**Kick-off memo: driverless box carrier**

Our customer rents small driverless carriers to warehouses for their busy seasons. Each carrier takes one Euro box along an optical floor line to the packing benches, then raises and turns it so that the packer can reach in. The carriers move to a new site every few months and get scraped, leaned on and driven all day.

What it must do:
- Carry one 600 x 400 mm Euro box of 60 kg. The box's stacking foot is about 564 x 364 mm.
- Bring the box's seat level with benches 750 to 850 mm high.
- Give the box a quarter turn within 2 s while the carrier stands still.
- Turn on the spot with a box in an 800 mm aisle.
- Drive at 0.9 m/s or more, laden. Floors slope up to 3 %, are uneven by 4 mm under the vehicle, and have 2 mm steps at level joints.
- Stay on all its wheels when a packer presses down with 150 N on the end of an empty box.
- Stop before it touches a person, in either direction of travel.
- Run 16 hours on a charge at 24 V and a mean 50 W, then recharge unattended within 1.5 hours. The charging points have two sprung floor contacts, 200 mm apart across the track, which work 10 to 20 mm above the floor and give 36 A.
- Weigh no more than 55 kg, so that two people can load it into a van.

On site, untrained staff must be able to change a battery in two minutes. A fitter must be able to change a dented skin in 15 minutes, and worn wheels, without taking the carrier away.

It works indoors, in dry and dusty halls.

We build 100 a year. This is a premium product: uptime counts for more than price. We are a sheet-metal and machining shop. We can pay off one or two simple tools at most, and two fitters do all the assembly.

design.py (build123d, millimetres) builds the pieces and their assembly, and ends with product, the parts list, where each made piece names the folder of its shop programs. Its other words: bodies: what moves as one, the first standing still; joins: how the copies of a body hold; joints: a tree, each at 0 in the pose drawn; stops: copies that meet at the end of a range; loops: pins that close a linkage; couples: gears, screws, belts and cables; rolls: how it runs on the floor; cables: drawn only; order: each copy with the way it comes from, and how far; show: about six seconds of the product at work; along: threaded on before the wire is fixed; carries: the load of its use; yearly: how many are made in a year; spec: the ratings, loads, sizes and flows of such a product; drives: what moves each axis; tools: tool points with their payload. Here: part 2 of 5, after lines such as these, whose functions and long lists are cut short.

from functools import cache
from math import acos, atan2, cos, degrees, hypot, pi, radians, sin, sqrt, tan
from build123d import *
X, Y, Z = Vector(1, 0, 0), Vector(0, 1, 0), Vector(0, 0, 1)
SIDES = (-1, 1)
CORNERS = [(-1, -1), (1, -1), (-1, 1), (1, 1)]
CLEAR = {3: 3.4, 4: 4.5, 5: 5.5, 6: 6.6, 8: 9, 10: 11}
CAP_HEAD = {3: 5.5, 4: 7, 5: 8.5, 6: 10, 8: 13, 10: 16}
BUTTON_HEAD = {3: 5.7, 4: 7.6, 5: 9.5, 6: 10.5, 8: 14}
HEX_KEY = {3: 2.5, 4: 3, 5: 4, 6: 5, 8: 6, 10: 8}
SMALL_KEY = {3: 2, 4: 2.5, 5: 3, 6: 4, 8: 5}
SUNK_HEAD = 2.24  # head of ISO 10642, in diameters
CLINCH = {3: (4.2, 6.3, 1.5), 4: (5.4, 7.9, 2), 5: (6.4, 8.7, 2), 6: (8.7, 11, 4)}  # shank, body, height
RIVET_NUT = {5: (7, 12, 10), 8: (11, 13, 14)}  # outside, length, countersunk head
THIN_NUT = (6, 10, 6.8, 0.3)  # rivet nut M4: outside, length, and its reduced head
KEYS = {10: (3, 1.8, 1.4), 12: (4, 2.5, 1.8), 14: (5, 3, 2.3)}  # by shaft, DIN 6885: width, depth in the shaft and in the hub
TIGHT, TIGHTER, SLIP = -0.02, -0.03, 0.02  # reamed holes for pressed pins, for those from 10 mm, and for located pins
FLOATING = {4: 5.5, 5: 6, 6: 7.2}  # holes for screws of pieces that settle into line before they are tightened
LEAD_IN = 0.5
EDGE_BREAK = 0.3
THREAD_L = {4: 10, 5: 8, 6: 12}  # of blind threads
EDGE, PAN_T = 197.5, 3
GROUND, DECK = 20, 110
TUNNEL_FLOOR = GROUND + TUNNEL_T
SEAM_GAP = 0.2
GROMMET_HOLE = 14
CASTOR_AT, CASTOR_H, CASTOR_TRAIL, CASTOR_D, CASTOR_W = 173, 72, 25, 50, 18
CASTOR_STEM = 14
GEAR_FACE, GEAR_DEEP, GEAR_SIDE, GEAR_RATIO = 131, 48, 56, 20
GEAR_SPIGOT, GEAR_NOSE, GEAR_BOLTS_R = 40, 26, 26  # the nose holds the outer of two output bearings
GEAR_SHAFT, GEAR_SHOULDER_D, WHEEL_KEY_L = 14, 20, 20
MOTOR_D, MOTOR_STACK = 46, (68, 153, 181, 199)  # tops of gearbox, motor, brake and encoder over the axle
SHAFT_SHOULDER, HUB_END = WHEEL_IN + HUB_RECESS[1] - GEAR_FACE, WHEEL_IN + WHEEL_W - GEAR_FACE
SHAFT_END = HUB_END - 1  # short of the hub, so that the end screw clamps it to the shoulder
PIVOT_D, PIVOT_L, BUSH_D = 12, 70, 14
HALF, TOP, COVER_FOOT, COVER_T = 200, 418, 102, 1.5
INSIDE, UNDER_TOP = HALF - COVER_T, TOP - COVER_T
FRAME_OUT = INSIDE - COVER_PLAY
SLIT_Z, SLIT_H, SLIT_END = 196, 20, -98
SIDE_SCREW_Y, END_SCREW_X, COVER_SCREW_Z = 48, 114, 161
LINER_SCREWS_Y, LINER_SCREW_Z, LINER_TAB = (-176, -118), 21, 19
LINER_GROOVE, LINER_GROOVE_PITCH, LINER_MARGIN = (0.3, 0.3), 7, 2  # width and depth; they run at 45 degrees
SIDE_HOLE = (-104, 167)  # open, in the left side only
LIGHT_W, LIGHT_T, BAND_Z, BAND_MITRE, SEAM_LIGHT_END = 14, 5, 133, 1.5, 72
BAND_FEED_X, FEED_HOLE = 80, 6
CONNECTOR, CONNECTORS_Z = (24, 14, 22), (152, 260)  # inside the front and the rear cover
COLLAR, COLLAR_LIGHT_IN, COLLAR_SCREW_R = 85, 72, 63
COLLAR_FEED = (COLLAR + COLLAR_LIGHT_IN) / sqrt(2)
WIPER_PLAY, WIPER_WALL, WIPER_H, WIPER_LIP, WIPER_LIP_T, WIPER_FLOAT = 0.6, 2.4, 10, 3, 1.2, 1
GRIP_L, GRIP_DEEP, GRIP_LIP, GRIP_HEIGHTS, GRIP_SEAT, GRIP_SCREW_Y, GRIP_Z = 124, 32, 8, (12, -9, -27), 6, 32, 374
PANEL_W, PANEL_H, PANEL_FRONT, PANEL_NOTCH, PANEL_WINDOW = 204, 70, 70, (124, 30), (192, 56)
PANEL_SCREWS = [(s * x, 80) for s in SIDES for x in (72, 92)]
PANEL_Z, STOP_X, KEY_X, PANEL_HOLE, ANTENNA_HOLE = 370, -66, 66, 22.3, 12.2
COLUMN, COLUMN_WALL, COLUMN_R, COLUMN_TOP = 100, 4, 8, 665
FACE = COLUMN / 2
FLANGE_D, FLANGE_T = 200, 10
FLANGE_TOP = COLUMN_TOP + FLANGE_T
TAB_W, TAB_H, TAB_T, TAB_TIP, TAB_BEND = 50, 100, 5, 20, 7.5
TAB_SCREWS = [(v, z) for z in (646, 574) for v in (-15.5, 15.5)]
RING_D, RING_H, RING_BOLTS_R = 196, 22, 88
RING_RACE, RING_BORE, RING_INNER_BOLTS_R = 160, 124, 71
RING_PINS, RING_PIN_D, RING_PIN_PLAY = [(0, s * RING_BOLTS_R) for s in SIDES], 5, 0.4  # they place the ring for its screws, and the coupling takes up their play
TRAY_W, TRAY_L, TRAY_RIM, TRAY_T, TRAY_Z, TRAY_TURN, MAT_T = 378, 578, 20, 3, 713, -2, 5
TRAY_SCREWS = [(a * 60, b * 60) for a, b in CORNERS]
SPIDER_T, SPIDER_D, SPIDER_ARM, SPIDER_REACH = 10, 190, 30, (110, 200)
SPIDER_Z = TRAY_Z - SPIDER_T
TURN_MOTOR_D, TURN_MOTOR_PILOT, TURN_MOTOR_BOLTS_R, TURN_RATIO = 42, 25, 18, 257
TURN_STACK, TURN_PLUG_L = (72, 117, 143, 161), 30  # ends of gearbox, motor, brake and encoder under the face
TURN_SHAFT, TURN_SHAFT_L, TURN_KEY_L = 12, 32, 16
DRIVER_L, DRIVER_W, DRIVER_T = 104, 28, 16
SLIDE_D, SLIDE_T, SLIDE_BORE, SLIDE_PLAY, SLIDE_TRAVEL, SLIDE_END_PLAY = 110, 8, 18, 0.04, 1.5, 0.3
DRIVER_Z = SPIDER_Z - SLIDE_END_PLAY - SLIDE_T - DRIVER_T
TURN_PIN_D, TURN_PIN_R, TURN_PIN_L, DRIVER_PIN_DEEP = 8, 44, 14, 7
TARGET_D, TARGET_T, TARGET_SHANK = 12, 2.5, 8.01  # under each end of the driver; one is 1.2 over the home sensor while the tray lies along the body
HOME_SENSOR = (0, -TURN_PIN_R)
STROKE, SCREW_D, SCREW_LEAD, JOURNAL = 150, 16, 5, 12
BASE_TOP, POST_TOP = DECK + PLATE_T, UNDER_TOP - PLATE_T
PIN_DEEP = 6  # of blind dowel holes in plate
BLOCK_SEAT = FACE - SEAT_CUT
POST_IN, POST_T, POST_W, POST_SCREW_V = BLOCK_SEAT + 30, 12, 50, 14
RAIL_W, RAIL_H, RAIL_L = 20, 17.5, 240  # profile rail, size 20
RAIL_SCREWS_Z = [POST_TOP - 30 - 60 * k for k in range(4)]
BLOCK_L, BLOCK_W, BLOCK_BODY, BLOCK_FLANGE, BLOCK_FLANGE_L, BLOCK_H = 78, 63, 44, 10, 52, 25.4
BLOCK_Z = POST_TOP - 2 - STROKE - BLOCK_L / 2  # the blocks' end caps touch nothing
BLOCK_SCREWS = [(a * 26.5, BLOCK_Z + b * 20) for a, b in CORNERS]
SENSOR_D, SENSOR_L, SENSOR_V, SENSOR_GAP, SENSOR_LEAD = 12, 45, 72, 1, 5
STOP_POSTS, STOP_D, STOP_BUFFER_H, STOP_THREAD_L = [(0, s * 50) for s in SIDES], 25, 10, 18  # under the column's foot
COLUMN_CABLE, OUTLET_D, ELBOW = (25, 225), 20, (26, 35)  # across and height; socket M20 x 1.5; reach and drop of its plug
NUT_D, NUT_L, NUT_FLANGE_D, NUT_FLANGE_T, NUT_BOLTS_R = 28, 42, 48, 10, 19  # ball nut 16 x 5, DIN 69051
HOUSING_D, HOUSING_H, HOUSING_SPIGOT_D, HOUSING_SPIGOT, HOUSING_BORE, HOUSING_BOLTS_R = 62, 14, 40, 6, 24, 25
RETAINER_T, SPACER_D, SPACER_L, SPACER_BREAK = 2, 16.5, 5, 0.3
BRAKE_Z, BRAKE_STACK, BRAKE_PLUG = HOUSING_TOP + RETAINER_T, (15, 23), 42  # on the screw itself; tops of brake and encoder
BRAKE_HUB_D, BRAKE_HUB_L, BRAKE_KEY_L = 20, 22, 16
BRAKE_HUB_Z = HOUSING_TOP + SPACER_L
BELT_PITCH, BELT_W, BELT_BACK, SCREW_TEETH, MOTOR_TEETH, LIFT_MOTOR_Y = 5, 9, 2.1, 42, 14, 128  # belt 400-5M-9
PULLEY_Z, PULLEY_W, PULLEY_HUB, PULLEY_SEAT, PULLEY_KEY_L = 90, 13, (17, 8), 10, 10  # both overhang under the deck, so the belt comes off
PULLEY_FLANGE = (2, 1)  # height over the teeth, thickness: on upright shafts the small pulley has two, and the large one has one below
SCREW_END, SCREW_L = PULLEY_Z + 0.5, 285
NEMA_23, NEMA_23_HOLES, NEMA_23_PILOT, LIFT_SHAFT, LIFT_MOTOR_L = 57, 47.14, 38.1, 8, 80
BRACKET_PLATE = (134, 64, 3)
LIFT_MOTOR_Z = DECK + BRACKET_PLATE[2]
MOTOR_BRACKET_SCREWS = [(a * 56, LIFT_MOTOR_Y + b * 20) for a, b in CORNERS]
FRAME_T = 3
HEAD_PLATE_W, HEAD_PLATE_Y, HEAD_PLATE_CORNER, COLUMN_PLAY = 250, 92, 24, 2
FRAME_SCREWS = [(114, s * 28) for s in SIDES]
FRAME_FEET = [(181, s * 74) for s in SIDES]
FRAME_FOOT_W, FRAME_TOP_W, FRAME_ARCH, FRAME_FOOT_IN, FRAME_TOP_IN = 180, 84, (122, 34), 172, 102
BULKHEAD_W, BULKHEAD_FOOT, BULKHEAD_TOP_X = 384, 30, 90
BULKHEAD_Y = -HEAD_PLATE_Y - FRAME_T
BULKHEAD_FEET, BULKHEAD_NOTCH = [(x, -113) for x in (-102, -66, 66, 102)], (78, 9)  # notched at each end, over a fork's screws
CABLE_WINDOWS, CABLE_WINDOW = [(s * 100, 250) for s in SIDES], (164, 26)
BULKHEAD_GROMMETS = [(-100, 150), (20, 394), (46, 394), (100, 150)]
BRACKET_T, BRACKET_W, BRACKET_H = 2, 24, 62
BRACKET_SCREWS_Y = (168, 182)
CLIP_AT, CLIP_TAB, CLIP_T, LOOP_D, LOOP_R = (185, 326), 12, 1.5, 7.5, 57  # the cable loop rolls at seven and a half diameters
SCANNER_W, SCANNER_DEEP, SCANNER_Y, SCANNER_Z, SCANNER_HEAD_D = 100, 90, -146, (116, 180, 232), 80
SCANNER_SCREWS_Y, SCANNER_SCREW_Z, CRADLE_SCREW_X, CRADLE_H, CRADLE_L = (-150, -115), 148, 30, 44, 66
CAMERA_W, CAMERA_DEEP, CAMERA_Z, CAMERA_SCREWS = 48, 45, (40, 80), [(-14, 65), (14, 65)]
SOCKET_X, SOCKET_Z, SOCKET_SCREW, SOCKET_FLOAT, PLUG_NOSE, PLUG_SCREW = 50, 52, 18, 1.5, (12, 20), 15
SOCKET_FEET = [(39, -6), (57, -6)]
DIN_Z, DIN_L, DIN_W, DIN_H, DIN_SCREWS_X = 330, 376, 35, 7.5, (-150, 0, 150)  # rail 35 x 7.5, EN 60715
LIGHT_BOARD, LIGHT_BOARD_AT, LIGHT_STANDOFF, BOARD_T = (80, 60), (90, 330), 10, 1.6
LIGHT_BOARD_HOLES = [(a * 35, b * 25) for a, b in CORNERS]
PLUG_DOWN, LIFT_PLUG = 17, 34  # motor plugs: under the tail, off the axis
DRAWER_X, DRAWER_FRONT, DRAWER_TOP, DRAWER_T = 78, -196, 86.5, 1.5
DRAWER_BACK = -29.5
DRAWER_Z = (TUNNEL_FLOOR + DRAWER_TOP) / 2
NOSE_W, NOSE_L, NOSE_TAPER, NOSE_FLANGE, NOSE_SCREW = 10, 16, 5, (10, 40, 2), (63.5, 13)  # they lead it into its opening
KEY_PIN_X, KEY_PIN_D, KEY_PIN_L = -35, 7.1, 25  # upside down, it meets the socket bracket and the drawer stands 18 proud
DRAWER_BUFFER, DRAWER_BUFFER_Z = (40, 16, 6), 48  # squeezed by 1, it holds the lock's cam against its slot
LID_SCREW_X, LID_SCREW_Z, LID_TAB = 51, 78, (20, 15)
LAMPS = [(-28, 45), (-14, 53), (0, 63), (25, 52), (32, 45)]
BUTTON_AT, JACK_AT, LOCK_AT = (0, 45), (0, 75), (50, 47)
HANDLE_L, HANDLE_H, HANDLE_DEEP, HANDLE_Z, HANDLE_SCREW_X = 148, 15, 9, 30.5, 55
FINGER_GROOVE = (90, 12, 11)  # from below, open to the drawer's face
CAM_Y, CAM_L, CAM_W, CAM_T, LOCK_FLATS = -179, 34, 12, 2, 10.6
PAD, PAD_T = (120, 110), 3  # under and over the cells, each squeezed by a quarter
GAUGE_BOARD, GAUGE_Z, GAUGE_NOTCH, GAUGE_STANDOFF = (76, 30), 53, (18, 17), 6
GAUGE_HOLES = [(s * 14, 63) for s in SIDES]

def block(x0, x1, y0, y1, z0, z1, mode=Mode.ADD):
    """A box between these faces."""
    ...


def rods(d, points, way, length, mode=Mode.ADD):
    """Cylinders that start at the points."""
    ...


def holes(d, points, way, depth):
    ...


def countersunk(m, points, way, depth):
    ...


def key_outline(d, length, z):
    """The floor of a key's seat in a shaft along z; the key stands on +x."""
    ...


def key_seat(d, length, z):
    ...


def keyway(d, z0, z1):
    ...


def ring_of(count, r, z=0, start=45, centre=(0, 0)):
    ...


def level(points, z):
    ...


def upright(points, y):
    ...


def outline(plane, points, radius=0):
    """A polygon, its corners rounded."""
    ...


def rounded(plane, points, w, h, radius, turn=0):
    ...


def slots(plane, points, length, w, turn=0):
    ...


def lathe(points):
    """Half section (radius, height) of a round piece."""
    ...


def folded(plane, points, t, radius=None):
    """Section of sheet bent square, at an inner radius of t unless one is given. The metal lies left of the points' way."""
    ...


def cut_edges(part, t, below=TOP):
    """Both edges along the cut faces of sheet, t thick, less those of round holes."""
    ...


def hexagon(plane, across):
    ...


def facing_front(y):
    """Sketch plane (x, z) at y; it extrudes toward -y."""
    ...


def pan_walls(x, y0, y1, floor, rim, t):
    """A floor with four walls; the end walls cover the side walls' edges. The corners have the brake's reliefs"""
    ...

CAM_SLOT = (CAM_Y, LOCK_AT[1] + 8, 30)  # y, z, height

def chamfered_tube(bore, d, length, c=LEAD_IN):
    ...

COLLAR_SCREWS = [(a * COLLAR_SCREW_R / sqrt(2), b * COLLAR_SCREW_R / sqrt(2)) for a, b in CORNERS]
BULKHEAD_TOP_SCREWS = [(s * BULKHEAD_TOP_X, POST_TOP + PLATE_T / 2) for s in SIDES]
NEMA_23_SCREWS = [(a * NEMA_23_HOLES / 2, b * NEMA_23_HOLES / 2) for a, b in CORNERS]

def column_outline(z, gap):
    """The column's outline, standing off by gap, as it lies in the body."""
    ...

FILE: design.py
def make_bearing_retainer():
    with BuildPart() as p:
        rods(HOUSING_D + 2, [(0, 0, 0)], Z, RETAINER_T)
        holes(HOUSING_BORE, [(0, 0, 0)], Z, RETAINER_T)
        holes(CLEAR[4], ring_of(4, HOUSING_BOLTS_R, start=0), Z, RETAINER_T)
    return p.part


def make_spacer():
    with BuildPart() as p:
        revolve(lathe(chamfered_tube(JOURNAL + 0.1, SPACER_D, SPACER_L, SPACER_BREAK)), Axis.Z)
    return p.part


def make_motor_bracket():
    """Origin on the deck under the motor. Its slots tension the belt."""
    w, length, t = BRACKET_PLATE
    with BuildPart() as p:
        extrude(rounded(Plane.XY, [(0, 0)], w, length, 5), t)
        holes(NEMA_23_PILOT + 0.4, [(0, 0, 0)], Z, t)
        countersunk(4, level(NEMA_23_SCREWS, 0), Z, t)
        extrude(slots(Plane.XY, [(u, v - LIFT_MOTOR_Y) for u, v in MOTOR_BRACKET_SCREWS], 12, CLEAR[5], 90), t, mode=Mode.SUBTRACT)
    return p.part


# ---------------------------------------------------------------- head and tray


def make_head_flange():
    """Origin on the column's top."""
    with BuildPart() as p:
        rods(FLANGE_D, [(0, 0, 0)], Z, FLANGE_T)
        holes(CLEAR[6], ring_of(4, RING_BOLTS_R), Z, FLANGE_T)
        holes(RING_PIN_D + TIGHT, level(RING_PINS, FLANGE_T), -Z, PIN_DEEP)
        holes(TURN_MOTOR_PILOT, [(0, 0, 0)], Z, FLANGE_T)
        holes(CLEAR[4], ring_of(4, TURN_MOTOR_BOLTS_R), Z, FLANGE_T)
        holes(SENSOR_D, level([HOME_SENSOR], 0), Z, FLANGE_T)  # M12 x 1
    return p.part


TAB_HOLES = [(FACE + TAB_T, v, z - COLUMN_TOP) for v, z in TAB_SCREWS]


def make_head_tab():
    """An angle on the column's +x face; origin in the middle of the column's top. Its leg tapers to the flange's rim."""
    w, tip, rim, root = TAB_W / 2, TAB_TIP / 2, FLANGE_D / 2, FACE + 3 * TAB_T
    with BuildPart() as p:
        extrude(folded(Plane.XZ, [(rim, 0), (FACE, 0), (FACE, -TAB_H)], TAB_T, TAB_BEND), w, both=True)
        fillet(p.edges().filter_by(Axis.X).group_by(Axis.Z)[0], 6)
        for s in SIDES:
            extrude(outline(Plane.XY, [(root, s * w), (rim, s * tip), (rim, s * w)]), TAB_T, dir=-Z, mode=Mode.SUBTRACT)
        holes(CLEAR[8], TAB_HOLES, -X, TAB_T)
        holes(CLEAR[6], [(RING_BOLTS_R, 0, 0)], -Z, TAB_T)
    return p.part


DRIVER_PINS, SPIDER_PINS = [(0, s * TURN_PIN_R) for s in SIDES], [(s * TURN_PIN_R, 0) for s in SIDES]


def driver_outline():
    return slots(Plane.XY, [(0, 0)], DRIVER_L, DRIVER_W, 90)


def make_turn_driver():
    """Keyed on the gearmotor's shaft; its two dowels turn the slide."""
    with BuildPart() as p:
        extrude(driver_outline(), DRIVER_T)
        holes(TURN_SHAFT, [(0, 0, 0)], Z, DRIVER_T)
        chamfer([e for e in p.edges().filter_by(GeomType.CIRCLE) if e.is_closed], LEAD_IN)
        keyway(TURN_SHAFT, 0, DRIVER_T)
        holes(5, [(0, 0, DRIVER_T / 2)], X, DRIVER_W / 2)  # set screw, on the key
        holes(TURN_PIN_D + TIGHT, level(DRIVER_PINS, DRIVER_T), -Z, DRIVER_T)
    return p.part


def make_home_target():
    """Origin under the driver. It is pressed into a dowel's hole from below, and the dowel stops on it."""
    c, r, head, top = LEAD_IN, TARGET_SHANK / 2, TARGET_D / 2, DRIVER_T - DRIVER_PIN_DEEP
    with BuildPart() as p:
        revolve(lathe([(0, -TARGET_T), (head, -TARGET_T), (head, 0), (r, 0), (r, top - c), (r - c, top), (0, top)]), Axis.Z)
    return p.part


def slide_slots():
    w = TURN_PIN_D + SLIDE_PLAY
    return [slots(Plane.XY, [pin], w + 2 * SLIDE_TRAVEL, w, turn) for pins, turn in ((SPIDER_PINS, 0), (DRIVER_PINS, 90)) for pin in pins]


def make_turn_slide():
    """It slides one way on the driver's dowels and the other way on the spider's."""
    with BuildPart() as p:
        rods(SLIDE_D, [(0, 0, 0)], Z, SLIDE_T)
        holes(SLIDE_BORE, [(0, 0, 0)], Z, SLIDE_T)
        for slot in slide_slots():
            extrude(slot, SLIDE_T, mode=Mode.SUBTRACT)
    return p.part


def make_tray_spider():
    with BuildPart() as p:
        with BuildSketch():
            Circle(SPIDER_D / 2)
            for s in SIDES:
                SlotCenterPoint((0, 0), (s * SPIDER_REACH[0], SPIDER_REACH[1]), SPIDER_ARM)
        extrude(amount=SPIDER_T)
        holes(40, ring_of(4, 44), Z, SPIDER_T)
        holes(8, level(TRAY_SCREWS, 0), Z, SPIDER_T)
        holes(TURN_PIN_D + TIGHT, level(SPIDER_PINS, 0), Z, PIN_DEEP)
        countersunk(6, ring_of(4, RING_INNER_BOLTS_R, SPIDER_T, 0), -Z, SPIDER_T)
    return p.part


def make_tray():
    with BuildPart() as p:
        pan_walls(TRAY_W / 2, -TRAY_L / 2, TRAY_L / 2, 0, TRAY_RIM, TRAY_T)
        holes(CLEAR[8], level(TRAY_SCREWS, 0), Z, TRAY_T)
    return p.part


def make_tray_mat():
    with BuildPart() as p:
        extrude(rounded(Plane.XY, [(0, 0)], TRAY_W - 4 * TRAY_T, TRAY_L - 4 * TRAY_T, 6), MAT_T)
        holes(18, level(TRAY_SCREWS, 0), Z, MAT_T)
    return p.part


# ---------------------------------------------------------------- inner frame

FRAME_COVER_SCREWS = [(s * y, z) for y, z in ((SIDE_SCREW_Y, COVER_SCREW_Z), (GRIP_SCREW_Y, GRIP_Z)) for s in SIDES]  # the upper ones hold the carrying handles too
CRADLE_SCREWS = [(s * CRADLE_SCREW_X, SCANNER_SCREW_Z) for s in SIDES]
DIN_SCREWS = [(x, DIN_Z) for x in DIN_SCREWS_X]
CLIP_STUD = (CLIP_AT[0] - CLIP_TAB, CLIP_AT[1])
LIGHT_STANDOFFS = [(LIGHT_BOARD_AT[0] + u, LIGHT_BOARD_AT[1] + v) for u, v in LIGHT_BOARD_HOLES]


def make_side_frame():
    """The right one; it straddles the drive wheel."""
    foot, top, web = FRAME_FOOT_W / 2, FRAME_TOP_W / 2, Plane.YZ.offset(FRAME_OUT)
    right = [(foot, DECK), (foot, COVER_SCREW_Z + 15), (top, POST_TOP - 25), (top, POST_TOP)]
    with BuildPart() as p:
        extrude(folded(Plane.XZ, [(FRAME_FOOT_IN, DECK), (FRAME_OUT, DECK), (FRAME_OUT, POST_TOP), (FRAME_TOP_IN, POST_TOP)], FRAME_T), foot, both=True)
        extrude(outline(web, right + [(-y, z) for y, z in right[::-1]]), FRAME_OUT, dir=-X, mode=Mode.INTERSECT)
        extrude(rounded(web, [(0, DECK)], FRAME_ARCH[0], 2 * FRAME_ARCH[1], 10), -FRAME_OUT, mode=Mode.SUBTRACT)
        extrude(slots(web, [(0, 275)], 170, 56, 90), -FRAME_T, mode=Mode.SUBTRACT)
        holes(CLEAR[5], level(FRAME_FEET, DECK), Z, FRAME_T)
        holes(CLINCH[5][0], level(FRAME_SCREWS, POST_TOP), -Z, FRAME_T)
        holes(THIN_NUT[0], [(FRAME_OUT, y, z) for y, z in FRAME_COVER_SCREWS], -X, FRAME_T)
    return p.part


def make_bulkhead():
    back = -HEAD_PLATE_Y
    with BuildPart() as p:
        extrude(folded(Plane.YZ, [(back - BULKHEAD_FOOT, DECK), (back, DECK), (back, UNDER_TOP)], FRAME_T), BULKHEAD_W / 2, both=True)
        extrude(rounded(facing_front(back), CABLE_WINDOWS, *CABLE_WINDOW, 8), FRAME_T, mode=Mode.SUBTRACT)
        extrude(rounded(facing_front(back), [(s * BULKHEAD_W / 2, DECK) for s in SIDES], 2 * BULKHEAD_NOTCH[0], 2 * BULKHEAD_NOTCH[1], 2), BULKHEAD_FOOT, mode=Mode.SUBTRACT)
        holes(CLEAR[5], level(BULKHEAD_FEET, DECK), Z, FRAME_T)
        for d, points in ((FLOATING[4], BULKHEAD_TOP_SCREWS), (CLINCH[4][0], CRADLE_SCREWS + DIN_SCREWS), (CLINCH[3][0], LIGHT_STANDOFFS),
                          (4, [CLIP_STUD]), (GROMMET_HOLE, BULKHEAD_GROMMETS)):
            holes(d, upright(points, back), -Y, FRAME_T)
    return p.part


def make_scanner_cradle():
    """Its front holes are slots, to level the scan plane."""
    x, front = SCANNER_W / 2 + BRACKET_T, BULKHEAD_Y - CRADLE_L
    with BuildPart() as p:
        extrude(folded(Plane.XY.offset(SCANNER_SCREW_Z), [(x, front), (x, BULKHEAD_Y), (-x, BULKHEAD_Y), (-x, front)], BRACKET_T), CRADLE_H / 2, both=True)
        holes(CLEAR[4], upright(CRADLE_SCREWS, BULKHEAD_Y), -Y, BRACKET_T)
        holes(CLEAR[5], [(x, SCANNER_SCREWS_Y[1], SCANNER_SCREW_Z)], -X, 2 * x)
        extrude(slots(Plane.YZ, [(SCANNER_SCREWS_Y[0], SCANNER_SCREW_Z)], 9, CLEAR[5], 90), x, both=True, mode=Mode.SUBTRACT)
    return p.part


PLUG_SCREWS, SOCKET_SCREWS = [[(SOCKET_X, SOCKET_Z + s * dz) for s in SIDES] for dz in (PLUG_SCREW, SOCKET_SCREW)]


def make_socket_bracket():
    """The front one: holds a battery socket and one side of the camera, whose height is set in slots. The whole set passes a drawer opening."""
    y, x0, x1, top = -CAMERA_DEEP / 2 - BRACKET_T, 30, 66, CAMERA_Z[1]
    with BuildPart() as p:
        extrude(folded(Plane.YZ.offset(x0), [(y, top), (y, TUNNEL_FLOOR), (4, TUNNEL_FLOOR)], BRACKET_T), x1 - x0, dir=X)
        block(-CAMERA_W / 2, x0, y, y + BRACKET_T, CAMERA_Z[0], top)
        extrude(slots(facing_front(y), CAMERA_SCREWS, 14, CLEAR[4], 90), -BRACKET_T, mode=Mode.SUBTRACT)
        extrude(nose_outline(y, SOCKET_FLOAT + 1, 1), -BRACKET_T, mode=Mode.SUBTRACT)
        holes(CLEAR[3], upright(SOCKET_SCREWS, y), Y, BRACKET_T)
        holes(CLINCH[4][0], level(SOCKET_FEET, TUNNEL_FLOOR), Z, BRACKET_T)
    return p.part


def make_switch_panel():
    """Its two tabs straddle a rail post and the upper sensor's bracket."""
    w, deep = PANEL_NOTCH
    with BuildPart() as p:
        extrude(folded(Plane.YZ, [(FRAME_OUT, POST_TOP - PANEL_H), (FRAME_OUT, POST_TOP), (PANEL_FRONT, POST_TOP)], FRAME_T), PANEL_W / 2, both=True)
        extrude(rounded(Plane.XY.offset(POST_TOP), [(0, PANEL_FRONT)], w, 2 * deep, 8), -FRAME_T, mode=Mode.SUBTRACT)
        holes(CLEAR[4], level(PANEL_SCREWS, POST_TOP), -Z, FRAME_T)
        holes(PANEL_HOLE, [(x, FRAME_OUT, PANEL_Z) for x in (STOP_X, KEY_X)], -Y, FRAME_T)  # 22 mm operators, IEC 60947-5-1
        holes(ANTENNA_HOLE, [(0, FRAME_OUT, PANEL_Z)], -Y, FRAME_T)
    return p.part


def make_cover_bracket():
    """Origin on the deck's centre line; it stands at +y."""
    with BuildPart() as p:
        extrude(folded(Plane.YZ, [(BRACKET_SCREWS_Y[0] - 8, 0), (INSIDE, 0), (INSIDE, BRACKET_H)], BRACKET_T), BRACKET_W / 2, both=True)
        holes(CLEAR[4], [(0, y, 0) for y in BRACKET_SCREWS_Y], Z, BRACKET_T)
        holes(CLINCH[4][0], [(0, INSIDE, COVER_SCREW_Z - DECK)], -Y, BRACKET_T)
    return p.part


# ---------------------------------------------------------------- covers

LINER_SCREWS = [(y, SLIT_Z + s * LINER_SCREW_Z) for s in SIDES for y in LINER_SCREWS_Y]


@cache
def cover_wall():
    """What both halves share, drawn as the front one."""
    with BuildPart() as p:
        extrude(folded(Plane.XY.offset(COVER_FOOT), [(-HALF, -SEAM_GAP), (-HALF, -HALF), (HALF, -HALF), (HALF, -SEAM_GAP)], COVER_T), UNDER_TOP - COVER_FOOT, dir=Z)
        holes(FLOATING[4], [(s * END_SCREW_X, -HALF, COVER_SCREW_Z) for s in SIDES], Y, COVER_T)
        holes(FLOATING[4], [(HALF, y, z) for y, z in FRAME_COVER_SCREWS if y < 0], -X, 2 * HALF)
        holes(FEED_HOLE, [(BAND_FEED_X, -HALF, BAND_Z)], Y, COVER_T)
    return p.part


def make_front_wall(edge=EDGE_BREAK):
    with BuildPart() as p:
        add(cover_wall())
        extrude(rounded(Plane.YZ, [(SLIT_END - HALF / 2, SLIT_Z)], HALF, SLIT_H, 2), HALF, both=True, mode=Mode.SUBTRACT)
        holes(CLEAR[4], [(HALF, y, z) for y, z in LINER_SCREWS], -X, 2 * HALF)
        holes(CLEAR[4], [(-HALF, *SIDE_HOLE)], X, COVER_T)
        if edge:
            chamfer(cut_edges(p, COVER_T, UNDER_TOP), edge)
    return p.part


def make_rear_wall(edge=EDGE_BREAK):
    with BuildPart() as p:
        add(cover_wall(), rotation=(0, 0, 180))
        extrude(rounded(facing_front(HALF), [(0, PANEL_Z)], *PANEL_WINDOW, 6), COVER_T, mode=Mode.SUBTRACT)
        if edge:
            chamfer(cut_edges(p, COVER_T, UNDER_TOP), edge)
    return p.part


def make_cover_top():
    """The front one; origin on its underside."""
    with BuildPart() as p:
        extrude(rounded(Plane.XY, [(0, 0)], 2 * HALF, 2 * HALF, 2 * COVER_T), COVER_T)
        block(-HALF, HALF, -SEAM_GAP, HALF, 0, COVER_T, Mode.SUBTRACT)
        extrude(column_outline(0, WIPER_PLAY + WIPER_WALL + WIPER_LIP + WIPER_FLOAT), COVER_T, mode=Mode.SUBTRACT)
        holes(FLOATING[4], level(COLLAR_SCREWS[:2], 0), Z, COVER_T)
        holes(FEED_HOLE, [(0, -COLLAR_FEED, 0)], Z, COVER_T)
    return p.part


LINER_FACE, LINER_BACK, LINER_WELL_R = -SLIT_H / 2, BULKHEAD_Y - 1, SCANNER_HEAD_D / 2 + 2


def plain_liner():
    face, front, back, x, r = LINER_FACE, 2 - FRAME_OUT, LINER_BACK, FRAME_OUT, LINER_WELL_R
    low = face - LINER_TAB
    with BuildPart() as p:
        extrude(folded(facing_front(back), [(x, low), (x, face), (-x, face), (-x, low)], COVER_T), back - front, dir=-Y)
        block(3 * COVER_T - x, x - 3 * COVER_T, -FRAME_OUT, front, face - COVER_T, face)
        extrude(slots(Plane.XY.offset(face), [(0, SCANNER_Y + r)], 4 * r, 2 * r, 90), -COVER_T, mode=Mode.SUBTRACT)
        holes(THIN_NUT[0], [(x, y, -LINER_SCREW_Z) for y in LINER_SCREWS_Y], -X, 2 * x)
    return p.part


def liner_grooves():
    """Both ends of each groove that breaks the scanner's glare. They run out at the front and the back, and keep clear of the bends."""
    x, step, front, deep = FRAME_OUT - 3 * COVER_T - LINER_MARGIN, LINER_GROOVE_PITCH * sqrt(2), -HALF, HALF + BULKHEAD_Y + 1
    starts = [k * step for k in range(-int((x + deep) / step), int(x / step) + 1)]
    runs = [(start, max(-x, start), min(x, start + deep)) for start in starts]
    return [[(u, front + u - start, LINER_FACE) for u in (a, b)] for start, a, b in runs if b - a > step / 2]


def make_slit_liner():
    """The lower one; origin in the scan plane. Turned over, it is the upper one."""
    w, deep = LINER_GROOVE
    with BuildPart() as p:
        add(plain_liner())
        chamfer(cut_edges(p, COVER_T), EDGE_BREAK)
        with BuildSketch(Plane.XY.offset(LINER_FACE)):
            for a, b in liner_grooves():
                with Locations(((a[0] + b[0]) / 2, (a[1] + b[1]) / 2)):
                    Rectangle((b[0] - a[0]) * sqrt(2), w, rotation=45)
        extrude(amount=-deep, mode=Mode.SUBTRACT)
    return p.part


def chevron(z, outer, inner, radius):
    """The front half of a frame round the column, between the seam lights."""
    with BuildSketch(Plane.XY.offset(z)) as s:
        RectangleRounded(2 * outer, 2 * outer, 3, rotation=45)
        RectangleRounded(2 * inner, 2 * inner, radius, rotation=45, mode=Mode.SUBTRACT)
        with Locations((0, -LIGHT_W / 2 - SEAM_GAP)):
            Rectangle(2 * HALF, HALF, align=(Align.CENTER, Align.MIN), mode=Mode.SUBTRACT)
    return s.sketch


def make_collar_half():
    gap = WIPER_PLAY + WIPER_WALL + WIPER_FLOAT
    with BuildPart() as p:
        extrude(chevron(0, COLLAR, FACE + gap, COLUMN_R + gap), COVER_T)
        holes(FLOATING[4], level(COLLAR_SCREWS[:2], 0), Z, COVER_T)
        holes(FEED_HOLE, [(0, -COLLAR_FEED, 0)], Z, COVER_T)
    return p.part


GRIP_SCREWS = [(s * GRIP_SCREW_Y, 0) for s in SIDES]


def make_carrying_handle():
    """Fingers hook into it from below. Origin on the cover, between its screws; a seam light passes behind it."""
    top, hold, low = GRIP_HEIGHTS
    inner, w = GRIP_DEEP - GRIP_LIP, LIGHT_W / 2 + 1
    with BuildPart() as p:
        extrude(outline(Plane.YZ, [(top, 0), (top, GRIP_DEEP), (low, GRIP_DEEP), (low, inner), (hold, inner), (hold, 0)], 2), GRIP_L / 2, both=True)
        for end in (0, -1):
            chamfer(p.faces().sort_by(Axis.X)[end].edges(), 1)
        block(-w, w, hold, top, 0, LIGHT_T + 1, Mode.SUBTRACT)
        holes(CLEAR[4], level(GRIP_SCREWS, 0), Z, GRIP_DEEP)
        holes(CAP_HEAD[4] + 1, level(GRIP_SCREWS, GRIP_SEAT), Z, GRIP_DEEP)
    return p.part


def make_wiper():
    """Its lip floats on the head plate, under the collar."""
    with BuildPart() as p:
        extrude(column_outline(0, WIPER_PLAY + WIPER_WALL), WIPER_H)
        extrude(column_outline(0, WIPER_PLAY + WIPER_WALL + WIPER_LIP), WIPER_LIP_T)
        extrude(column_outline(0, WIPER_PLAY), WIPER_H, mode=Mode.SUBTRACT)
        chamfer(p.faces().sort_by(Axis.Z)[-1].outer_wire().edges(), 1.2)
        chamfer(p.faces().sort_by(Axis.Z)[0].inner_wires()[0].edges(), LEAD_IN)
    return p.part


# ---------------------------------------------------------------- battery drawer and boards

LID_SCREWS = [(s * LID_SCREW_X, LID_SCREW_Z) for s in SIDES]
HANDLE_SCREWS = [(s * HANDLE_SCREW_X, HANDLE_Z) for s in SIDES]
NOSE_SCREWS = [(a * NOSE_SCREW[0], DRAWER_Z + b * NOSE_SCREW[1]) for b, a in CORNERS]


def make_drawer_tray():
    """The slot in its wall backs the lock's cam."""
    (y, z, h), w = CAM_SLOT, CAM_T + 1
    with BuildPart() as p:
        pan_walls(DRAWER_X, DRAWER_FRONT, DRAWER_BACK, TUNNEL_FLOOR, DRAWER_TOP, DRAWER_T)
        for d, points in ((CLEAR[3], LID_SCREWS + GAUGE_HOLES), (3.2, LAMPS), (12.2, [BUTTON_AT]), (8.2, [JACK_AT]), (3.8, HANDLE_SCREWS)):
            holes(d, upright(points, DRAWER_FRONT), Y, DRAWER_T)
        with BuildSketch(facing_front(DRAWER_FRONT)):  # double-D hole for the lock
            with Locations(LOCK_AT):
                Circle(12.2 / 2)
                Rectangle(LOCK_FLATS + 0.2, 13, mode=Mode.INTERSECT)
        extrude(amount=-DRAWER_T, mode=Mode.SUBTRACT)
        for d, points in ((CLEAR[3], LID_SCREWS + PLUG_SCREWS), (CLINCH[3][0], NOSE_SCREWS), (KEY_PIN_D, [(KEY_PIN_X, DRAWER_Z)])):
            holes(d, upright(points, DRAWER_BACK), -Y, DRAWER_T)
        extrude(nose_outline(DRAWER_BACK, 0.2, 1), DRAWER_T, mode=Mode.SUBTRACT)
        extrude(slots(Plane.YZ.offset(DRAWER_X), [(y, z)], h + w, w, 90), -DRAWER_T, mode=Mode.SUBTRACT)
    return p.part


def make_drawer_lid():
    y0, y1, t = DRAWER_FRONT + DRAWER_T, DRAWER_BACK - DRAWER_T, DRAWER_T
    x, (w, h) = DRAWER_X - DRAWER_T - 0.3, LID_TAB
    with BuildPart() as p:
        block(-x, x, y0 + 3 * t, y1 - 3 * t, DRAWER_TOP - t, DRAWER_TOP)
        for u, _ in LID_SCREWS:
            extrude(folded(Plane.YZ.offset(u), [(y1, DRAWER_TOP - h), (y1, DRAWER_TOP), (y0, DRAWER_TOP), (y0, DRAWER_TOP - h)], t), w / 2, both=True)
        holes(CLINCH[3][0], upright(LID_SCREWS, y0), Y, y1 - y0)
    return p.part


def make_drawer_nose():
    """The right one; origin in the middle of the drawer's back."""
    h, inner, (w, high, t), (u, v) = DRAWER_TOP - TUNNEL_FLOOR, DRAWER_X - NOSE_W, NOSE_FLANGE, NOSE_SCREW
    with BuildPart() as p:
        for y, taper, r in ((0, 0, 2 * DRAWER_T), (NOSE_L, NOSE_TAPER, DRAWER_T)):
            with BuildSketch(facing_front(y)):
                with Locations((inner, 0)):
                    RectangleRounded(NOSE_W - taper, h - 2 * taper, r, align=(Align.MIN, Align.CENTER))
        loft()
        block(inner - w, inner + t, 0, t, -high / 2, high / 2)
        holes(CLEAR[3], [(u, 0, s * v) for s in SIDES], Y, t)
    return p.part


def make_drawer_buffer():
    w, h, t = DRAWER_BUFFER
    with BuildPart() as p:
        extrude(rounded(Plane.XY, [(0, 0)], w, h, 3), t)
    return p.part


def make_cell_pad():
    with BuildPart() as p:
        extrude(rounded(Plane.XY, [(0, 0)], *PAD, 5), PAD_T)
    return p.part

def make_drawer_handle():
    """Origin on the drawer's face."""
    x, z = HANDLE_L / 2, HANDLE_H / 2
    with BuildPart() as p:
        block(-x, x, -HANDLE_DEEP, 0, -z, z)
        chamfer(p.faces().sort_by(Axis.Y)[0].edges(), 1.5)
        block(6 - x, x - 6, -HANDLE_DEEP - 5, -HANDLE_DEEP, 2 - z, z - 2)
        chamfer(p.faces().sort_by(Axis.Y)[0].edges(), 1.2)
        length, deep, high = FINGER_GROOVE
        extrude(rounded(Plane.XY.offset(-z), [(0, 0)], length, 2 * deep, 3), high, mode=Mode.SUBTRACT)
        holes(2.7, [(u, 0, 0) for u, _ in HANDLE_SCREWS], -Y, 10)
        for s in SIDES:
            holes(4, [(s * x, -4, 0)], -s * X, 3)
    return p.part


def make_gauge_board():
    w, h = GAUGE_BOARD
    x, y = GAUGE_NOTCH[0] / 2, GAUGE_NOTCH[1] - h / 2
    with BuildPart() as p:
        extrude(outline(Plane.XY, [(-w / 2, -h / 2), (-x, -h / 2), (-x, y), (x, y), (x, -h / 2), (w / 2, -h / 2), (w / 2, h / 2), (-w / 2, h / 2)], 1), BOARD_T, dir=Z)
        holes(3.2, [(u, z - GAUGE_Z, 0) for u, z in GAUGE_HOLES], Z, BOARD_T)
    return p.part


def make_light_board():
    with BuildPart() as p:
        extrude(rounded(Plane.XY, [(0, 0)], *LIGHT_BOARD, 2), BOARD_T)
        holes(3.2, level(LIGHT_BOARD_HOLES, 0), Z, BOARD_T)
    return p.part


# ---------------------------------------------------------------- standard parts

O = [(0, 0, 0)]


def shank(m, length):
    c = min(0.12 * m, 0.6)
    return [(0, -length), (m / 2 - c, -length), (m / 2, c - length)]


@cache
def make_cap_screw(m, length):
    r = CAP_HEAD[m] / 2
    with BuildPart() as p:
        revolve(lathe([*shank(m, length), (m / 2, 0), (r, 0), (r, 0.9 * m), (r - 0.1 * m, m), (0, m)]), Axis.Z)
        extrude(hexagon(Plane.XY.offset(m), HEX_KEY[m]), -0.55 * m, mode=Mode.SUBTRACT)
    return p.part


@cache
def make_button_screw(m, length):
    r, h = BUTTON_HEAD[m] / 2, 0.55 * m
    with BuildPart() as p:
        with BuildSketch(Plane.XZ):
            with BuildLine():
                Polyline((0.48 * r, h), (0, h), *shank(m, length), (m / 2, 0), (r, 0), (r, 0.15 * h))
                ThreePointArc((r, 0.15 * h), (0.78 * r, 0.65 * h), (0.48 * r, h))
            make_face()
        revolve(axis=Axis.Z)
        extrude(hexagon(Plane.XY.offset(h), SMALL_KEY[m] - 0.1), -0.6 * h, mode=Mode.SUBTRACT)
    return p.part


@cache
def make_sunk_screw(m, length):
    r = SUNK_HEAD * m / 2
    with BuildPart() as p:
        revolve(lathe([*shank(m, length), (m / 2, m / 2 - r), (r, 0), (0, 0)]), Axis.Z)
        extrude(hexagon(Plane.XY, SMALL_KEY[m]), -0.4 * m, mode=Mode.SUBTRACT)
    return p.part


@cache
def make_set_screw(m, length):
    with BuildPart() as p:
        revolve(lathe([*shank(m, length), (m / 2, 0), (0, 0)]), Axis.Z)
        extrude(hexagon(Plane.XY, m / 2), -0.45 * m, mode=Mode.SUBTRACT)
    return p.part


def make_tapping_screw():
    with BuildPart() as p:
        revolve(lathe([(0, -9.5), (0.35, -9.5), (1.75, -6.7), (1.75, 0), (3.3, 0), (3.3, 1.7), (2.25, 2.9), (0, 2.9)]), Axis.Z)
    return p.part


@cache
def make_nut(m, across, h, collar=0):
    with BuildPart() as p:
        extrude(hexagon(Plane.XY, across), h)
        if collar:
            rods(0.9 * across, [(0, 0, h)], Z, collar)
        holes(m, O, Z, h + collar)
    return p.part


@cache
def make_sleeve(bore, d, length):
    """Washers and standoffs."""
    with BuildPart() as p:
        rods(d, O, Z, length)
        holes(bore, O, Z, length)
    return p.part


@cache
def make_rivet_nut(m):
    """Origin on its flush head."""
    d, length, head = RIVET_NUT[m]
    with BuildPart() as p:
        revolve(lathe([(m / 2, -length), (d / 2, -length), (d / 2, (d - head) / 2), (head / 2, 0), (m / 2, 0)]), Axis.Z)
    return p.part


def make_thin_rivet_nut():
    """Origin under its head, whose bevel leads the cover over it."""
    d, length, head, h = THIN_NUT
    with BuildPart() as p:
        revolve(lathe([(2, -length), (d / 2, -length), (d / 2, 0), (head / 2, 0), (d / 2, h), (2, h)]), Axis.Z)
    return p.part


@cache
def make_dowel(d, length):
    with BuildPart() as p:
        rods(d, O, Z, length)
        chamfer(p.edges().filter_by(GeomType.CIRCLE), min(0.1 * d, 0.6))
    return p.part


def make_clip_stud():
    with BuildPart() as p:
        revolve(lathe([(0, 0), (2, 0), (2, 11.5), (1.5, 12), (0, 12)]), Axis.Z)
    return p.part


@cache
def make_clinch_nut(m):
    neck, body, h = CLINCH[m]
    with BuildPart() as p:
        revolve(lathe([(m / 2, -0.9), (neck / 2, -0.9), (neck / 2, 0), (body / 2, 0), (body / 2, h), (m / 2, h)]), Axis.Z)
    return p.part


@cache
def make_inner_ring(bore, d, w):
    return make_sleeve(bore, bore + 0.32 * (d - bore), w)


@cache
def make_outer_ring(bore, d, w):
    """With its balls and seals."""
    inner, land, r = (bore + 0.32 * (d - bore)) / 2 + 0.05, (d - 0.3 * (d - bore)) / 2, d / 2
    with BuildPart() as p:
        revolve(lathe([(inner, 0.3), (land, 0.3), (land, 0), (r, 0), (r, w), (land, w), (land, w - 0.3), (inner, w - 0.3)]), Axis.Z)
    return p.part


def make_pivot_bush():
    """Origin under its flange."""
    bore = PIVOT_D / 2 + 0.025
    with BuildPart() as p:
        revolve(lathe([(bore, -11), (BUSH_D / 2 - LEAD_IN, -11), (BUSH_D / 2, LEAD_IN - 11), (BUSH_D / 2, 0), (10, 0), (10, 0.95), (bore, 0.95)]), Axis.Z)
    return p.part


WHEEL_KEY = (GEAR_SHAFT, WHEEL_KEY_L, (SHAFT_SHOULDER + SHAFT_END) / 2)  # shaft, length, middle
BRAKE_KEY = (JOURNAL, BRAKE_KEY_L, BRAKE_HUB_Z + BRAKE_HUB_L / 2)
PULLEY_KEY = (PULLEY_SEAT, PULLEY_KEY_L, (SCREW_END + PULLEY_Z + PULLEY_W) / 2)
TURN_KEY = (TURN_SHAFT, TURN_KEY_L, DRIVER_Z + DRIVER_T / 2 - COLUMN_TOP)


def make_key(d, length, z):
    with BuildPart() as p:
        extrude(key_outline(d, length, z), KEYS[d][0])
    return p.part


def make_stop_buffer():
    """Origin on its seat; its stud is M6."""
    r = STOP_D / 2
    with BuildPart() as p:
        revolve(lathe([*shank(6, 15), (3, 0), (r, 0), (r, STOP_BUFFER_H - 1), (r - 1, STOP_BUFFER_H), (0, STOP_BUFFER_H)]), Axis.Z)
    return p.part


def make_grommet():
    """Origin on the sheet's upper face."""
    neck, lip, sheet = GROMMET_HOLE / 2, GROMMET_HOLE / 2 + 1.5, PAN_T
    with BuildPart() as p:
        revolve(lathe([(4.5, 1.5), (lip, 1.5), (lip, 0), (neck, 0), (neck, -sheet), (neck + 0.8, -sheet), (neck - 0.5, -sheet - 1.5), (4.5, -sheet - 1.5)]), Axis.Z)
    return p.part


def make_column_socket():
    """Origin on the column's face."""
    with BuildPart() as p:
        rods(OUTLET_D, O, -Z, 8)
        extrude(hexagon(Plane.XY, 24), 4)
        rods(17, O, Z, 14)
    return p.part


def make_column_plug():
    """Origin as its socket's; the cable leaves along +x."""
    reach, drop = ELBOW
    with BuildPart() as p:
        rods(22, [(0, 0, 5)], Z, reach + 3.5)
        rods(15, [(0, 0, reach)], X, drop)
        holes(17, O, Z, 14)
    return p.part


def make_cover_connector():
    """Plug and socket, mated; origin on the cover's inner face."""
    w, h, deep = CONNECTOR
    with BuildPart() as p:
        extrude(rounded(Plane.XY, [(0, 0)], w, h, 2), deep - 8)
        extrude(rounded(Plane.XY, [(0, 0)], w - 4, h - 4, 2), deep)
    return p.part


def make_cable_clip():
    """Origin under its screw hole; the cable runs along y."""
    r = LOOP_D / 2 + CLIP_T
    with BuildPart() as p:
        rods(2 * r, [(CLIP_TAB, -6, r)], Y, 12)
        block(-6, CLIP_TAB, -6, 6, 0, CLIP_T)
        holes(LOOP_D, [(CLIP_TAB, -6, r)], Y, 12)
        holes(CLEAR[4], O, Z, CLIP_T)
    return p.part


def make_window_trim():
    """Edge protection round a cable window; origin in the bulkhead's middle plane."""
    w, h = CABLE_WINDOW
    with BuildPart() as p:
        extrude(rounded(Plane.XY, [(0, 0)], w + 3, h + 3, 9.5), FRAME_T / 2 + 1, both=True)
        block(-w, w, -h, h, -FRAME_T / 2, FRAME_T / 2, Mode.SUBTRACT)
        extrude(rounded(Plane.XY, [(0, 0)], w, h, 8), FRAME_T / 2, both=True)
        extrude(rounded(Plane.XY, [(0, 0)], w - 2, h - 2, 7), FRAME_T, both=True, mode=Mode.SUBTRACT)
    return p.part


# ---------------------------------------------------------------- bought units: castors (origin at the floor, trailing along +x)

CASTOR_AXLE = (CASTOR_TRAIL, 0, CASTOR_D / 2)


def make_castor_stem():
    top = CASTOR_H + CASTOR_STEM
    with BuildPart() as p:
        revolve(lathe([(0, 57), (9, 57), (9, 59.9), (6, 59.9), (6, 67.1), (21.5, 67.1), (21.5, 69.5), (19, CASTOR_H), (5, CASTOR_H), (5, top - 0.6), (4.4, top), (0, top)]), Axis.Z)
    return p.part


def make_castor_fork():
    x, _, z = CASTOR_AXLE
    with BuildPart() as p:
        with BuildSketch(Plane.XY.offset(60)):
            RectangleRounded(40, 40, 19)
        with BuildSketch(Plane.XY.offset(50)):
            with Locations((8, 0)):
                RectangleRounded(50, 26, 9)
        loft()
        extrude(rounded(Plane.XY.offset(50), [(8, 0)], 50, 26, 9), -36)
        block(8, x + 8, -13, 13, 14, 55)
        extrude(outline(Plane.XZ, [(-21, 61), (-17, 52), (x - 5, z - 7), (x + 4, z - 7), (x + 8, z - 1), (x + 8, 61)]), 25, both=True, mode=Mode.INTERSECT)
        block(-9, 40, -11, 11, 0, 53, Mode.SUBTRACT)
        holes(20, [(0, 0, 40)], Z, 20)
        revolve(lathe([(6.05, 60), (20, 60), (21, 61.5), (21, 64), (19.5, 65), (19.5, 67), (6.05, 67)]), Axis.Z)
        rods(6, [(x, -18.5, z)], Y, 35)
        for s in SIDES:
            extrude(hexagon(Plane((x, s * 13, z), z_dir=s * Y), 10), 4)
    return p.part


def make_castor_wheel():
    """Origin on its axle."""
    w = CASTOR_W / 2
    half = [(3.05, w + 1.8), (7, w + 1.8), (8, w - 3), (15, w - 3), (16, w - 0.5), (19, w - 0.5)]
    with BuildPart() as p:
        revolve(lathe([(r, -z) for r, z in half] + half[::-1]), Axis.Z)
    return p.part


def make_castor_tyre():
    with BuildPart() as p:
        with BuildSketch(Plane.XZ) as s:
            with Locations((19, 0)):
                Rectangle(CASTOR_D / 2 - 19, CASTOR_W, align=(Align.MIN, Align.CENTER))
            fillet(s.vertices().group_by(Axis.X)[-1], 5)
        revolve(axis=Axis.Z)
    return p.part


# ---------------------------------------------------------------- wheel gearmotor (origin on the output face, the motor along +y)


def on_motor_axis(y):
    return [(0, y, -GEAR_DEEP / 2)]


def make_drive_gearbox():
    side = GEAR_SIDE / 2
    with BuildPart() as p:
        extrude(rounded(Plane.XY, [(0, 0)], GEAR_SIDE, GEAR_SIDE, 5), -GEAR_DEEP)
        rods(GEAR_SPIGOT - 0.03, O, Z, GEAR_NOSE)
        chamfer(p.faces().sort_by(Axis.Z)[-1].edges(), LEAD_IN)
        rods(MOTOR_D, on_motor_axis(side), Y, MOTOR_STACK[0] - side)
        holes(GEAR_SHOULDER_D + 0.05, [(0, 0, GEAR_NOSE)], -Z, GEAR_NOSE + 14)
        holes(GEAR_SHAFT + 0.05, O, -Z, GEAR_DEEP - 5)
        holes(36.2, [(0, 0, -13.9)], -Z, 6.2)  # for the crown wheel
        holes(6.1, on_motor_axis(0), Y, MOTOR_STACK[0])
        holes(5, ring_of(4, GEAR_BOLTS_R), -Z, 12)
    return p.part


def make_drive_shaft():
    with BuildPart() as p:
        rods(GEAR_SHAFT - 0.02, [(0, 0, 5.1 - GEAR_DEEP)], Z, GEAR_DEEP - 5.1 + SHAFT_END)
        chamfer(p.faces().sort_by(Axis.Z)[-1].edges(), LEAD_IN)
        rods(GEAR_SHOULDER_D, [(0, 0, SHAFT_SHOULDER)], -Z, SHAFT_SHOULDER + 14)
        rods(36, [(0, 0, -14)], -Z, 6)
        key_seat(*WHEEL_KEY)
        holes(5, [(0, 0, SHAFT_END)], -Z, 12)
    return p.part


def make_drive_motor():
    foot, top = MOTOR_STACK[:2]
    with BuildPart() as p:
        rods(MOTOR_D, on_motor_axis(foot), Y, top - foot)
        block(-9, 9, top - PLUG_DOWN - 9, top - PLUG_DOWN + 9, -GEAR_DEEP / 2, 4)  # plug
        holes(25, on_motor_axis(foot + 10), Y, top - foot - 20)
        holes(6.1, on_motor_axis(foot), Y, top - foot)
    return p.part


def make_drive_rotor():
    foot, top, _, end = MOTOR_STACK
    with BuildPart() as p:
        rods(6, on_motor_axis(8), Y, end - 14)
        rods(24, on_motor_axis(foot + 10.1), Y, top - foot - 20.2)
    return p.part


def make_drive_brake():
    with BuildPart() as p:
        rods(MOTOR_D - 2, on_motor_axis(MOTOR_STACK[1]), Y, MOTOR_STACK[2] - MOTOR_STACK[1])
        holes(6.1, on_motor_axis(0), Y, MOTOR_STACK[2])
    return p.part


def make_drive_encoder():
    foot, top = MOTOR_STACK[2:]
    with BuildPart() as p:
        rods(MOTOR_D - 6, on_motor_axis(foot), Y, top - foot)
        block(-7, 7, foot + 3, top - 3, -GEAR_DEEP / 2, 2)  # plug, for the brake too
        holes(6.1, on_motor_axis(foot), Y, top - foot - 4)
    return p.part


# ---------------------------------------------------------------- lift parts


def make_guide_rail():
    """On the column's +x side."""
    with BuildPart() as p:
        block(POST_IN - RAIL_H, POST_IN, -RAIL_W / 2, RAIL_W / 2, POST_TOP - RAIL_L, POST_TOP)
        holes(7, [(POST_IN - 9, s * (RAIL_W / 2 + 1), POST_TOP) for s in SIDES], -Z, RAIL_L)
        holes(6, [(POST_IN, 0, z) for z in RAIL_SCREWS_Z], -X, 10)
    return p.part


def make_guide_block():
    z0, z1 = BLOCK_Z - BLOCK_L / 2, BLOCK_Z + BLOCK_L / 2
    with BuildPart() as p:
        block(BLOCK_SEAT + 1, BLOCK_SEAT + BLOCK_H, -BLOCK_BODY / 2, BLOCK_BODY / 2, z0, z1)
        block(BLOCK_SEAT, BLOCK_SEAT + BLOCK_FLANGE, -BLOCK_W / 2, BLOCK_W / 2, BLOCK_Z - BLOCK_FLANGE_L / 2, BLOCK_Z + BLOCK_FLANGE_L / 2)
        block(POST_IN - RAIL_H - 0.05, POST_IN, -RAIL_W / 2 - 0.05, RAIL_W / 2 + 0.05, z0, z1, Mode.SUBTRACT)
        rods(6.9, [(POST_IN - 9, s * (RAIL_W / 2 + 1), z0) for s in SIDES], Z, BLOCK_L)
        holes(CLEAR[5], [(BLOCK_SEAT, v, z) for v, z in BLOCK_SCREWS], X, BLOCK_FLANGE)
    return p.part


def make_ball_screw():
    end, r, thread, top = PULLEY_SEAT / 2, JOURNAL / 2, SCREW_D / 2, SCREW_END + SCREW_L
    step, shoulder = PULLEY_Z + PULLEY_W, BRAKE_HUB_Z + BRAKE_HUB_L
    with BuildPart() as p:
        revolve(lathe([(0, SCREW_END), (end - LEAD_IN, SCREW_END), (end, SCREW_END + LEAD_IN), (end, step), (r, step), (r, shoulder), (thread, shoulder),
                       (thread, top - 1), (thread - 1, top), (0, top)]), Axis.Z)
        key_seat(*PULLEY_KEY)
        key_seat(*BRAKE_KEY)
        holes(4, [(0, 0, SCREW_END)], Z, THREAD_L[4])
    return p.part


def make_ball_nut():
    """Origin on its flange's seat."""
    with BuildPart() as p:
        rods(NUT_FLANGE_D, O, -Z, NUT_FLANGE_T)
        block(-NUT_FLANGE_D, NUT_FLANGE_D, -20, 20, -NUT_FLANGE_T, 0, Mode.INTERSECT)
        rods(NUT_D, O, Z, NUT_L - NUT_FLANGE_T)
        holes(SCREW_D + 0.1, [(0, 0, -NUT_FLANGE_T)], Z, NUT_L)
        holes(CLEAR[5], ring_of(4, NUT_BOLTS_R), -Z, NUT_FLANGE_T)
    return p.part


def make_spindle_nut():
    with BuildPart() as p:
        extrude(rounded(Plane.XY, [(0, 0)], 19, 19, 2), 8)
        holes(JOURNAL, O, Z, 8)
    return p.part


def pulley_tip(teeth):
    return teeth * BELT_PITCH / (2 * pi) - 0.57


SET_SCREW_Z = PULLEY_W + PULLEY_HUB[1] / 2


def toothed(teeth, flanges):
    """A pulley's rim, with a flange below, and a second one above."""
    r, (high, t) = pulley_tip(teeth), PULLEY_FLANGE
    with BuildSketch() as s:
        Circle(r)
        with PolarLocations(r - 0.6, teeth):
            Circle(1.55, mode=Mode.SUBTRACT)
    extrude(s.sketch, PULLEY_W)
    rods(2 * (r + high), [(0, 0, 0), (0, 0, PULLEY_W - t)][:flanges], Z, t)


def make_screw_pulley():
    with BuildPart() as p:
        toothed(SCREW_TEETH, 1)
        holes(PULLEY_SEAT, O, Z, PULLEY_W)
        keyway(PULLEY_SEAT, 0, PULLEY_W)
    return p.part


def make_motor_pulley():
    d, h = PULLEY_HUB
    with BuildPart() as p:
        toothed(MOTOR_TEETH, 2)
        rods(d, [(0, 0, PULLEY_W)], Z, h)
        holes(LIFT_SHAFT, O, Z, PULLEY_W + h)
        holes(4, [(0, 0, SET_SCREW_Z)], X, d)
    return p.part


def belt_outline(back):
    big, small = pulley_tip(SCREW_TEETH) + back, pulley_tip(MOTOR_TEETH) + back
    s = (big - small) / LIFT_MOTOR_Y
    c = sqrt(1 - s * s)
    a, b = [[(k * r * c, y + r * s) for k in SIDES] for r, y in ((big, 0), (small, LIFT_MOTOR_Y))]
    with BuildSketch() as sketch:
        with BuildLine():
            ThreePointArc(a[0], (0, -big), a[1])
            Line(a[1], b[1])
            ThreePointArc(b[1], (0, LIFT_MOTOR_Y + small), b[0])
            Line(b[0], a[0])
        make_face()
    return sketch.sketch


def make_lift_belt():
    """Its teeth lie in the pulleys' grooves and are left out"""
    with BuildPart() as p:
        extrude(belt_outline(BELT_BACK), BELT_W, dir=Z)
        extrude(belt_outline(0), BELT_W, dir=Z, mode=Mode.SUBTRACT)
    return p.part


def make_lift_motor():
    """Origin on its NEMA 23 face; the shaft points down."""
    top = LIFT_MOTOR_L
    with BuildPart() as p:
        extrude(rounded(Plane.XY, [(0, 0)], NEMA_23, NEMA_23, 4), 12)
        rods(NEMA_23, O, Z, top)
        rods(NEMA_23_PILOT, O, -Z, 1.6)
        block(-LIFT_PLUG, 0, -9, 9, top - PLUG_DOWN - 9, top - PLUG_DOWN + 9)  # plug
        holes(31, [(0, 0, 10)], Z, top - 20)
        holes(LIFT_SHAFT + 0.1, [(0, 0, -1.6)], Z, top - 2)
        holes(4, level(NEMA_23_SCREWS, 0), Z, 9)
    return p.part


def make_lift_rotor():
    end, r = PULLEY_Z - LIFT_MOTOR_Z, LIFT_SHAFT / 2
    with BuildPart() as p:
        rods(LIFT_SHAFT, [(0, 0, end)], Z, LIFT_MOTOR_L - 5 - end)
        rods(30, [(0, 0, 10.1)], Z, LIFT_MOTOR_L - 20.2)
        block(r - 0.5, r, -r, r, end, end + PULLEY_W + PULLEY_HUB[1], Mode.SUBTRACT)
    return p.part


def make_lift_brake():
    """Origin on the bearing retainer."""
    top = BRAKE_STACK[0]
    with BuildPart() as p:
        rods(HOUSING_D, O, Z, top)
        holes(BRAKE_HUB_D + 0.2, O, Z, top)
        holes(40.2, [(0, 0, 4.9)], Z, 2.2)  # for the friction disc
        holes(CLEAR[4], ring_of(4, HOUSING_BOLTS_R), Z, top)
    return p.part


def make_lift_brake_hub():
    with BuildPart() as p:
        rods(BRAKE_HUB_D, O, Z, BRAKE_HUB_L)
        rods(40, [(0, 0, BRAKE_Z + 5 - BRAKE_HUB_Z)], Z, 2)
        holes(JOURNAL, O, Z, BRAKE_HUB_L)
        keyway(JOURNAL, 0, BRAKE_HUB_L)
    return p.part


def make_lift_encoder():
    foot, top = BRAKE_STACK
    with BuildPart() as p:
        rods(40, [(0, 0, foot)], Z, top - foot)
        block(0, BRAKE_PLUG, -7, 7, foot, top)  # plug, for the brake too
        holes(BRAKE_HUB_D + 0.2, O, Z, top)
    return p.part


def make_sensor():
    """Origin on its face."""
    with BuildPart() as p:
        rods(SENSOR_D, O, Z, SENSOR_L)
    return p.part


# ---------------------------------------------------------------- tray drive


def make_ring_outer():
    """Origin on the head flange."""
    with BuildPart() as p:
        rods(RING_D, O, Z, RING_H)
        chamfer(p.edges().filter_by(GeomType.CIRCLE), 1)
        holes(RING_RACE + 0.1, O, Z, RING_H)
        revolve(lathe([(RING_RACE / 2, 9), (RING_RACE / 2 + 3.5, 12.5), (RING_RACE / 2, 16)]), Axis.Z, mode=Mode.SUBTRACT)
        holes(6, ring_of(4, RING_BOLTS_R), Z, 14)
        holes(RING_PIN_D + RING_PIN_PLAY, level(RING_PINS, 0), Z, 8)
    return p.part


def make_ring_inner():
    r, top = RING_RACE / 2, SPIDER_Z - FLANGE_TOP
    with BuildPart() as p:
        revolve(lathe([(RING_BORE / 2, 3), (r, 3), (r, 9.1), (r + 3.4, 12.5), (r, 15.9), (r, top), (RING_BORE / 2, top)]), Axis.Z)
        holes(6, ring_of(4, RING_INNER_BOLTS_R, top, 0), -Z, 14)
    return p.part


def make_turn_motor():
    """Gearbox and motor; origin on the gearbox's face, and the shaft points up."""
    r, pilot, (gearbox, motor, _, _) = TURN_MOTOR_D / 2, TURN_MOTOR_PILOT / 2 - 0.02, TURN_STACK
    with BuildPart() as p:
        revolve(lathe([(0, -motor), (r, -motor), (r, -gearbox - 2), (r - 1, -gearbox - 2), (r - 1, -gearbox), (r, -gearbox), (r, 0),
                       (pilot, 0), (pilot, 3 - LEAD_IN), (pilot - LEAD_IN, 3), (0, 3)]), Axis.Z)
        holes(TURN_SHAFT + 0.05, [(0, 0, 3)], -Z, 20)
        holes(26.2, [(0, 0, -12)], -Z, 5)  # for the last planet carrier
        holes(4.1, O, -Z, motor)
        holes(20.2, [(0, 0, -gearbox - 8)], -Z, motor - gearbox - 16)
        holes(4, ring_of(4, TURN_MOTOR_BOLTS_R), -Z, 8)
    return p.part


def make_turn_shaft():
    with BuildPart() as p:
        rods(TURN_SHAFT - 0.02, [(0, 0, -16.9)], Z, 16.9 + TURN_SHAFT_L)
        chamfer(p.faces().sort_by(Axis.Z)[-1].edges(), LEAD_IN)
        rods(26, [(0, 0, -12.1)], -Z, 4.8)
        holes(4.2, [(0, 0, -16.9)], Z, 4)
        key_seat(*TURN_KEY)
    return p.part


def make_turn_rotor():
    gearbox, motor, _, end = TURN_STACK
    with BuildPart() as p:
        rods(4, [(0, 0, -13)], -Z, end - 19)
        rods(20, [(0, 0, -gearbox - 8.1)], -Z, motor - gearbox - 16.2)
    return p.part


def make_turn_brake():
    _, top, foot, _ = TURN_STACK
    with BuildPart() as p:
        rods(TURN_MOTOR_D - 2, [(0, 0, -top)], -Z, foot - top)
        holes(4.1, O, -Z, foot)
    return p.part


def make_turn_encoder():
    top, foot = TURN_STACK[2:]
    with BuildPart() as p:
        rods(TURN_MOTOR_D - 4, [(0, 0, -top)], -Z, foot - top)
        rods(15, [(0, 0, -foot)], -Z, TURN_PLUG_L)  # M12 plug, for motor and brake too
        holes(4.1, O, -Z, foot - 4)
    return p.part
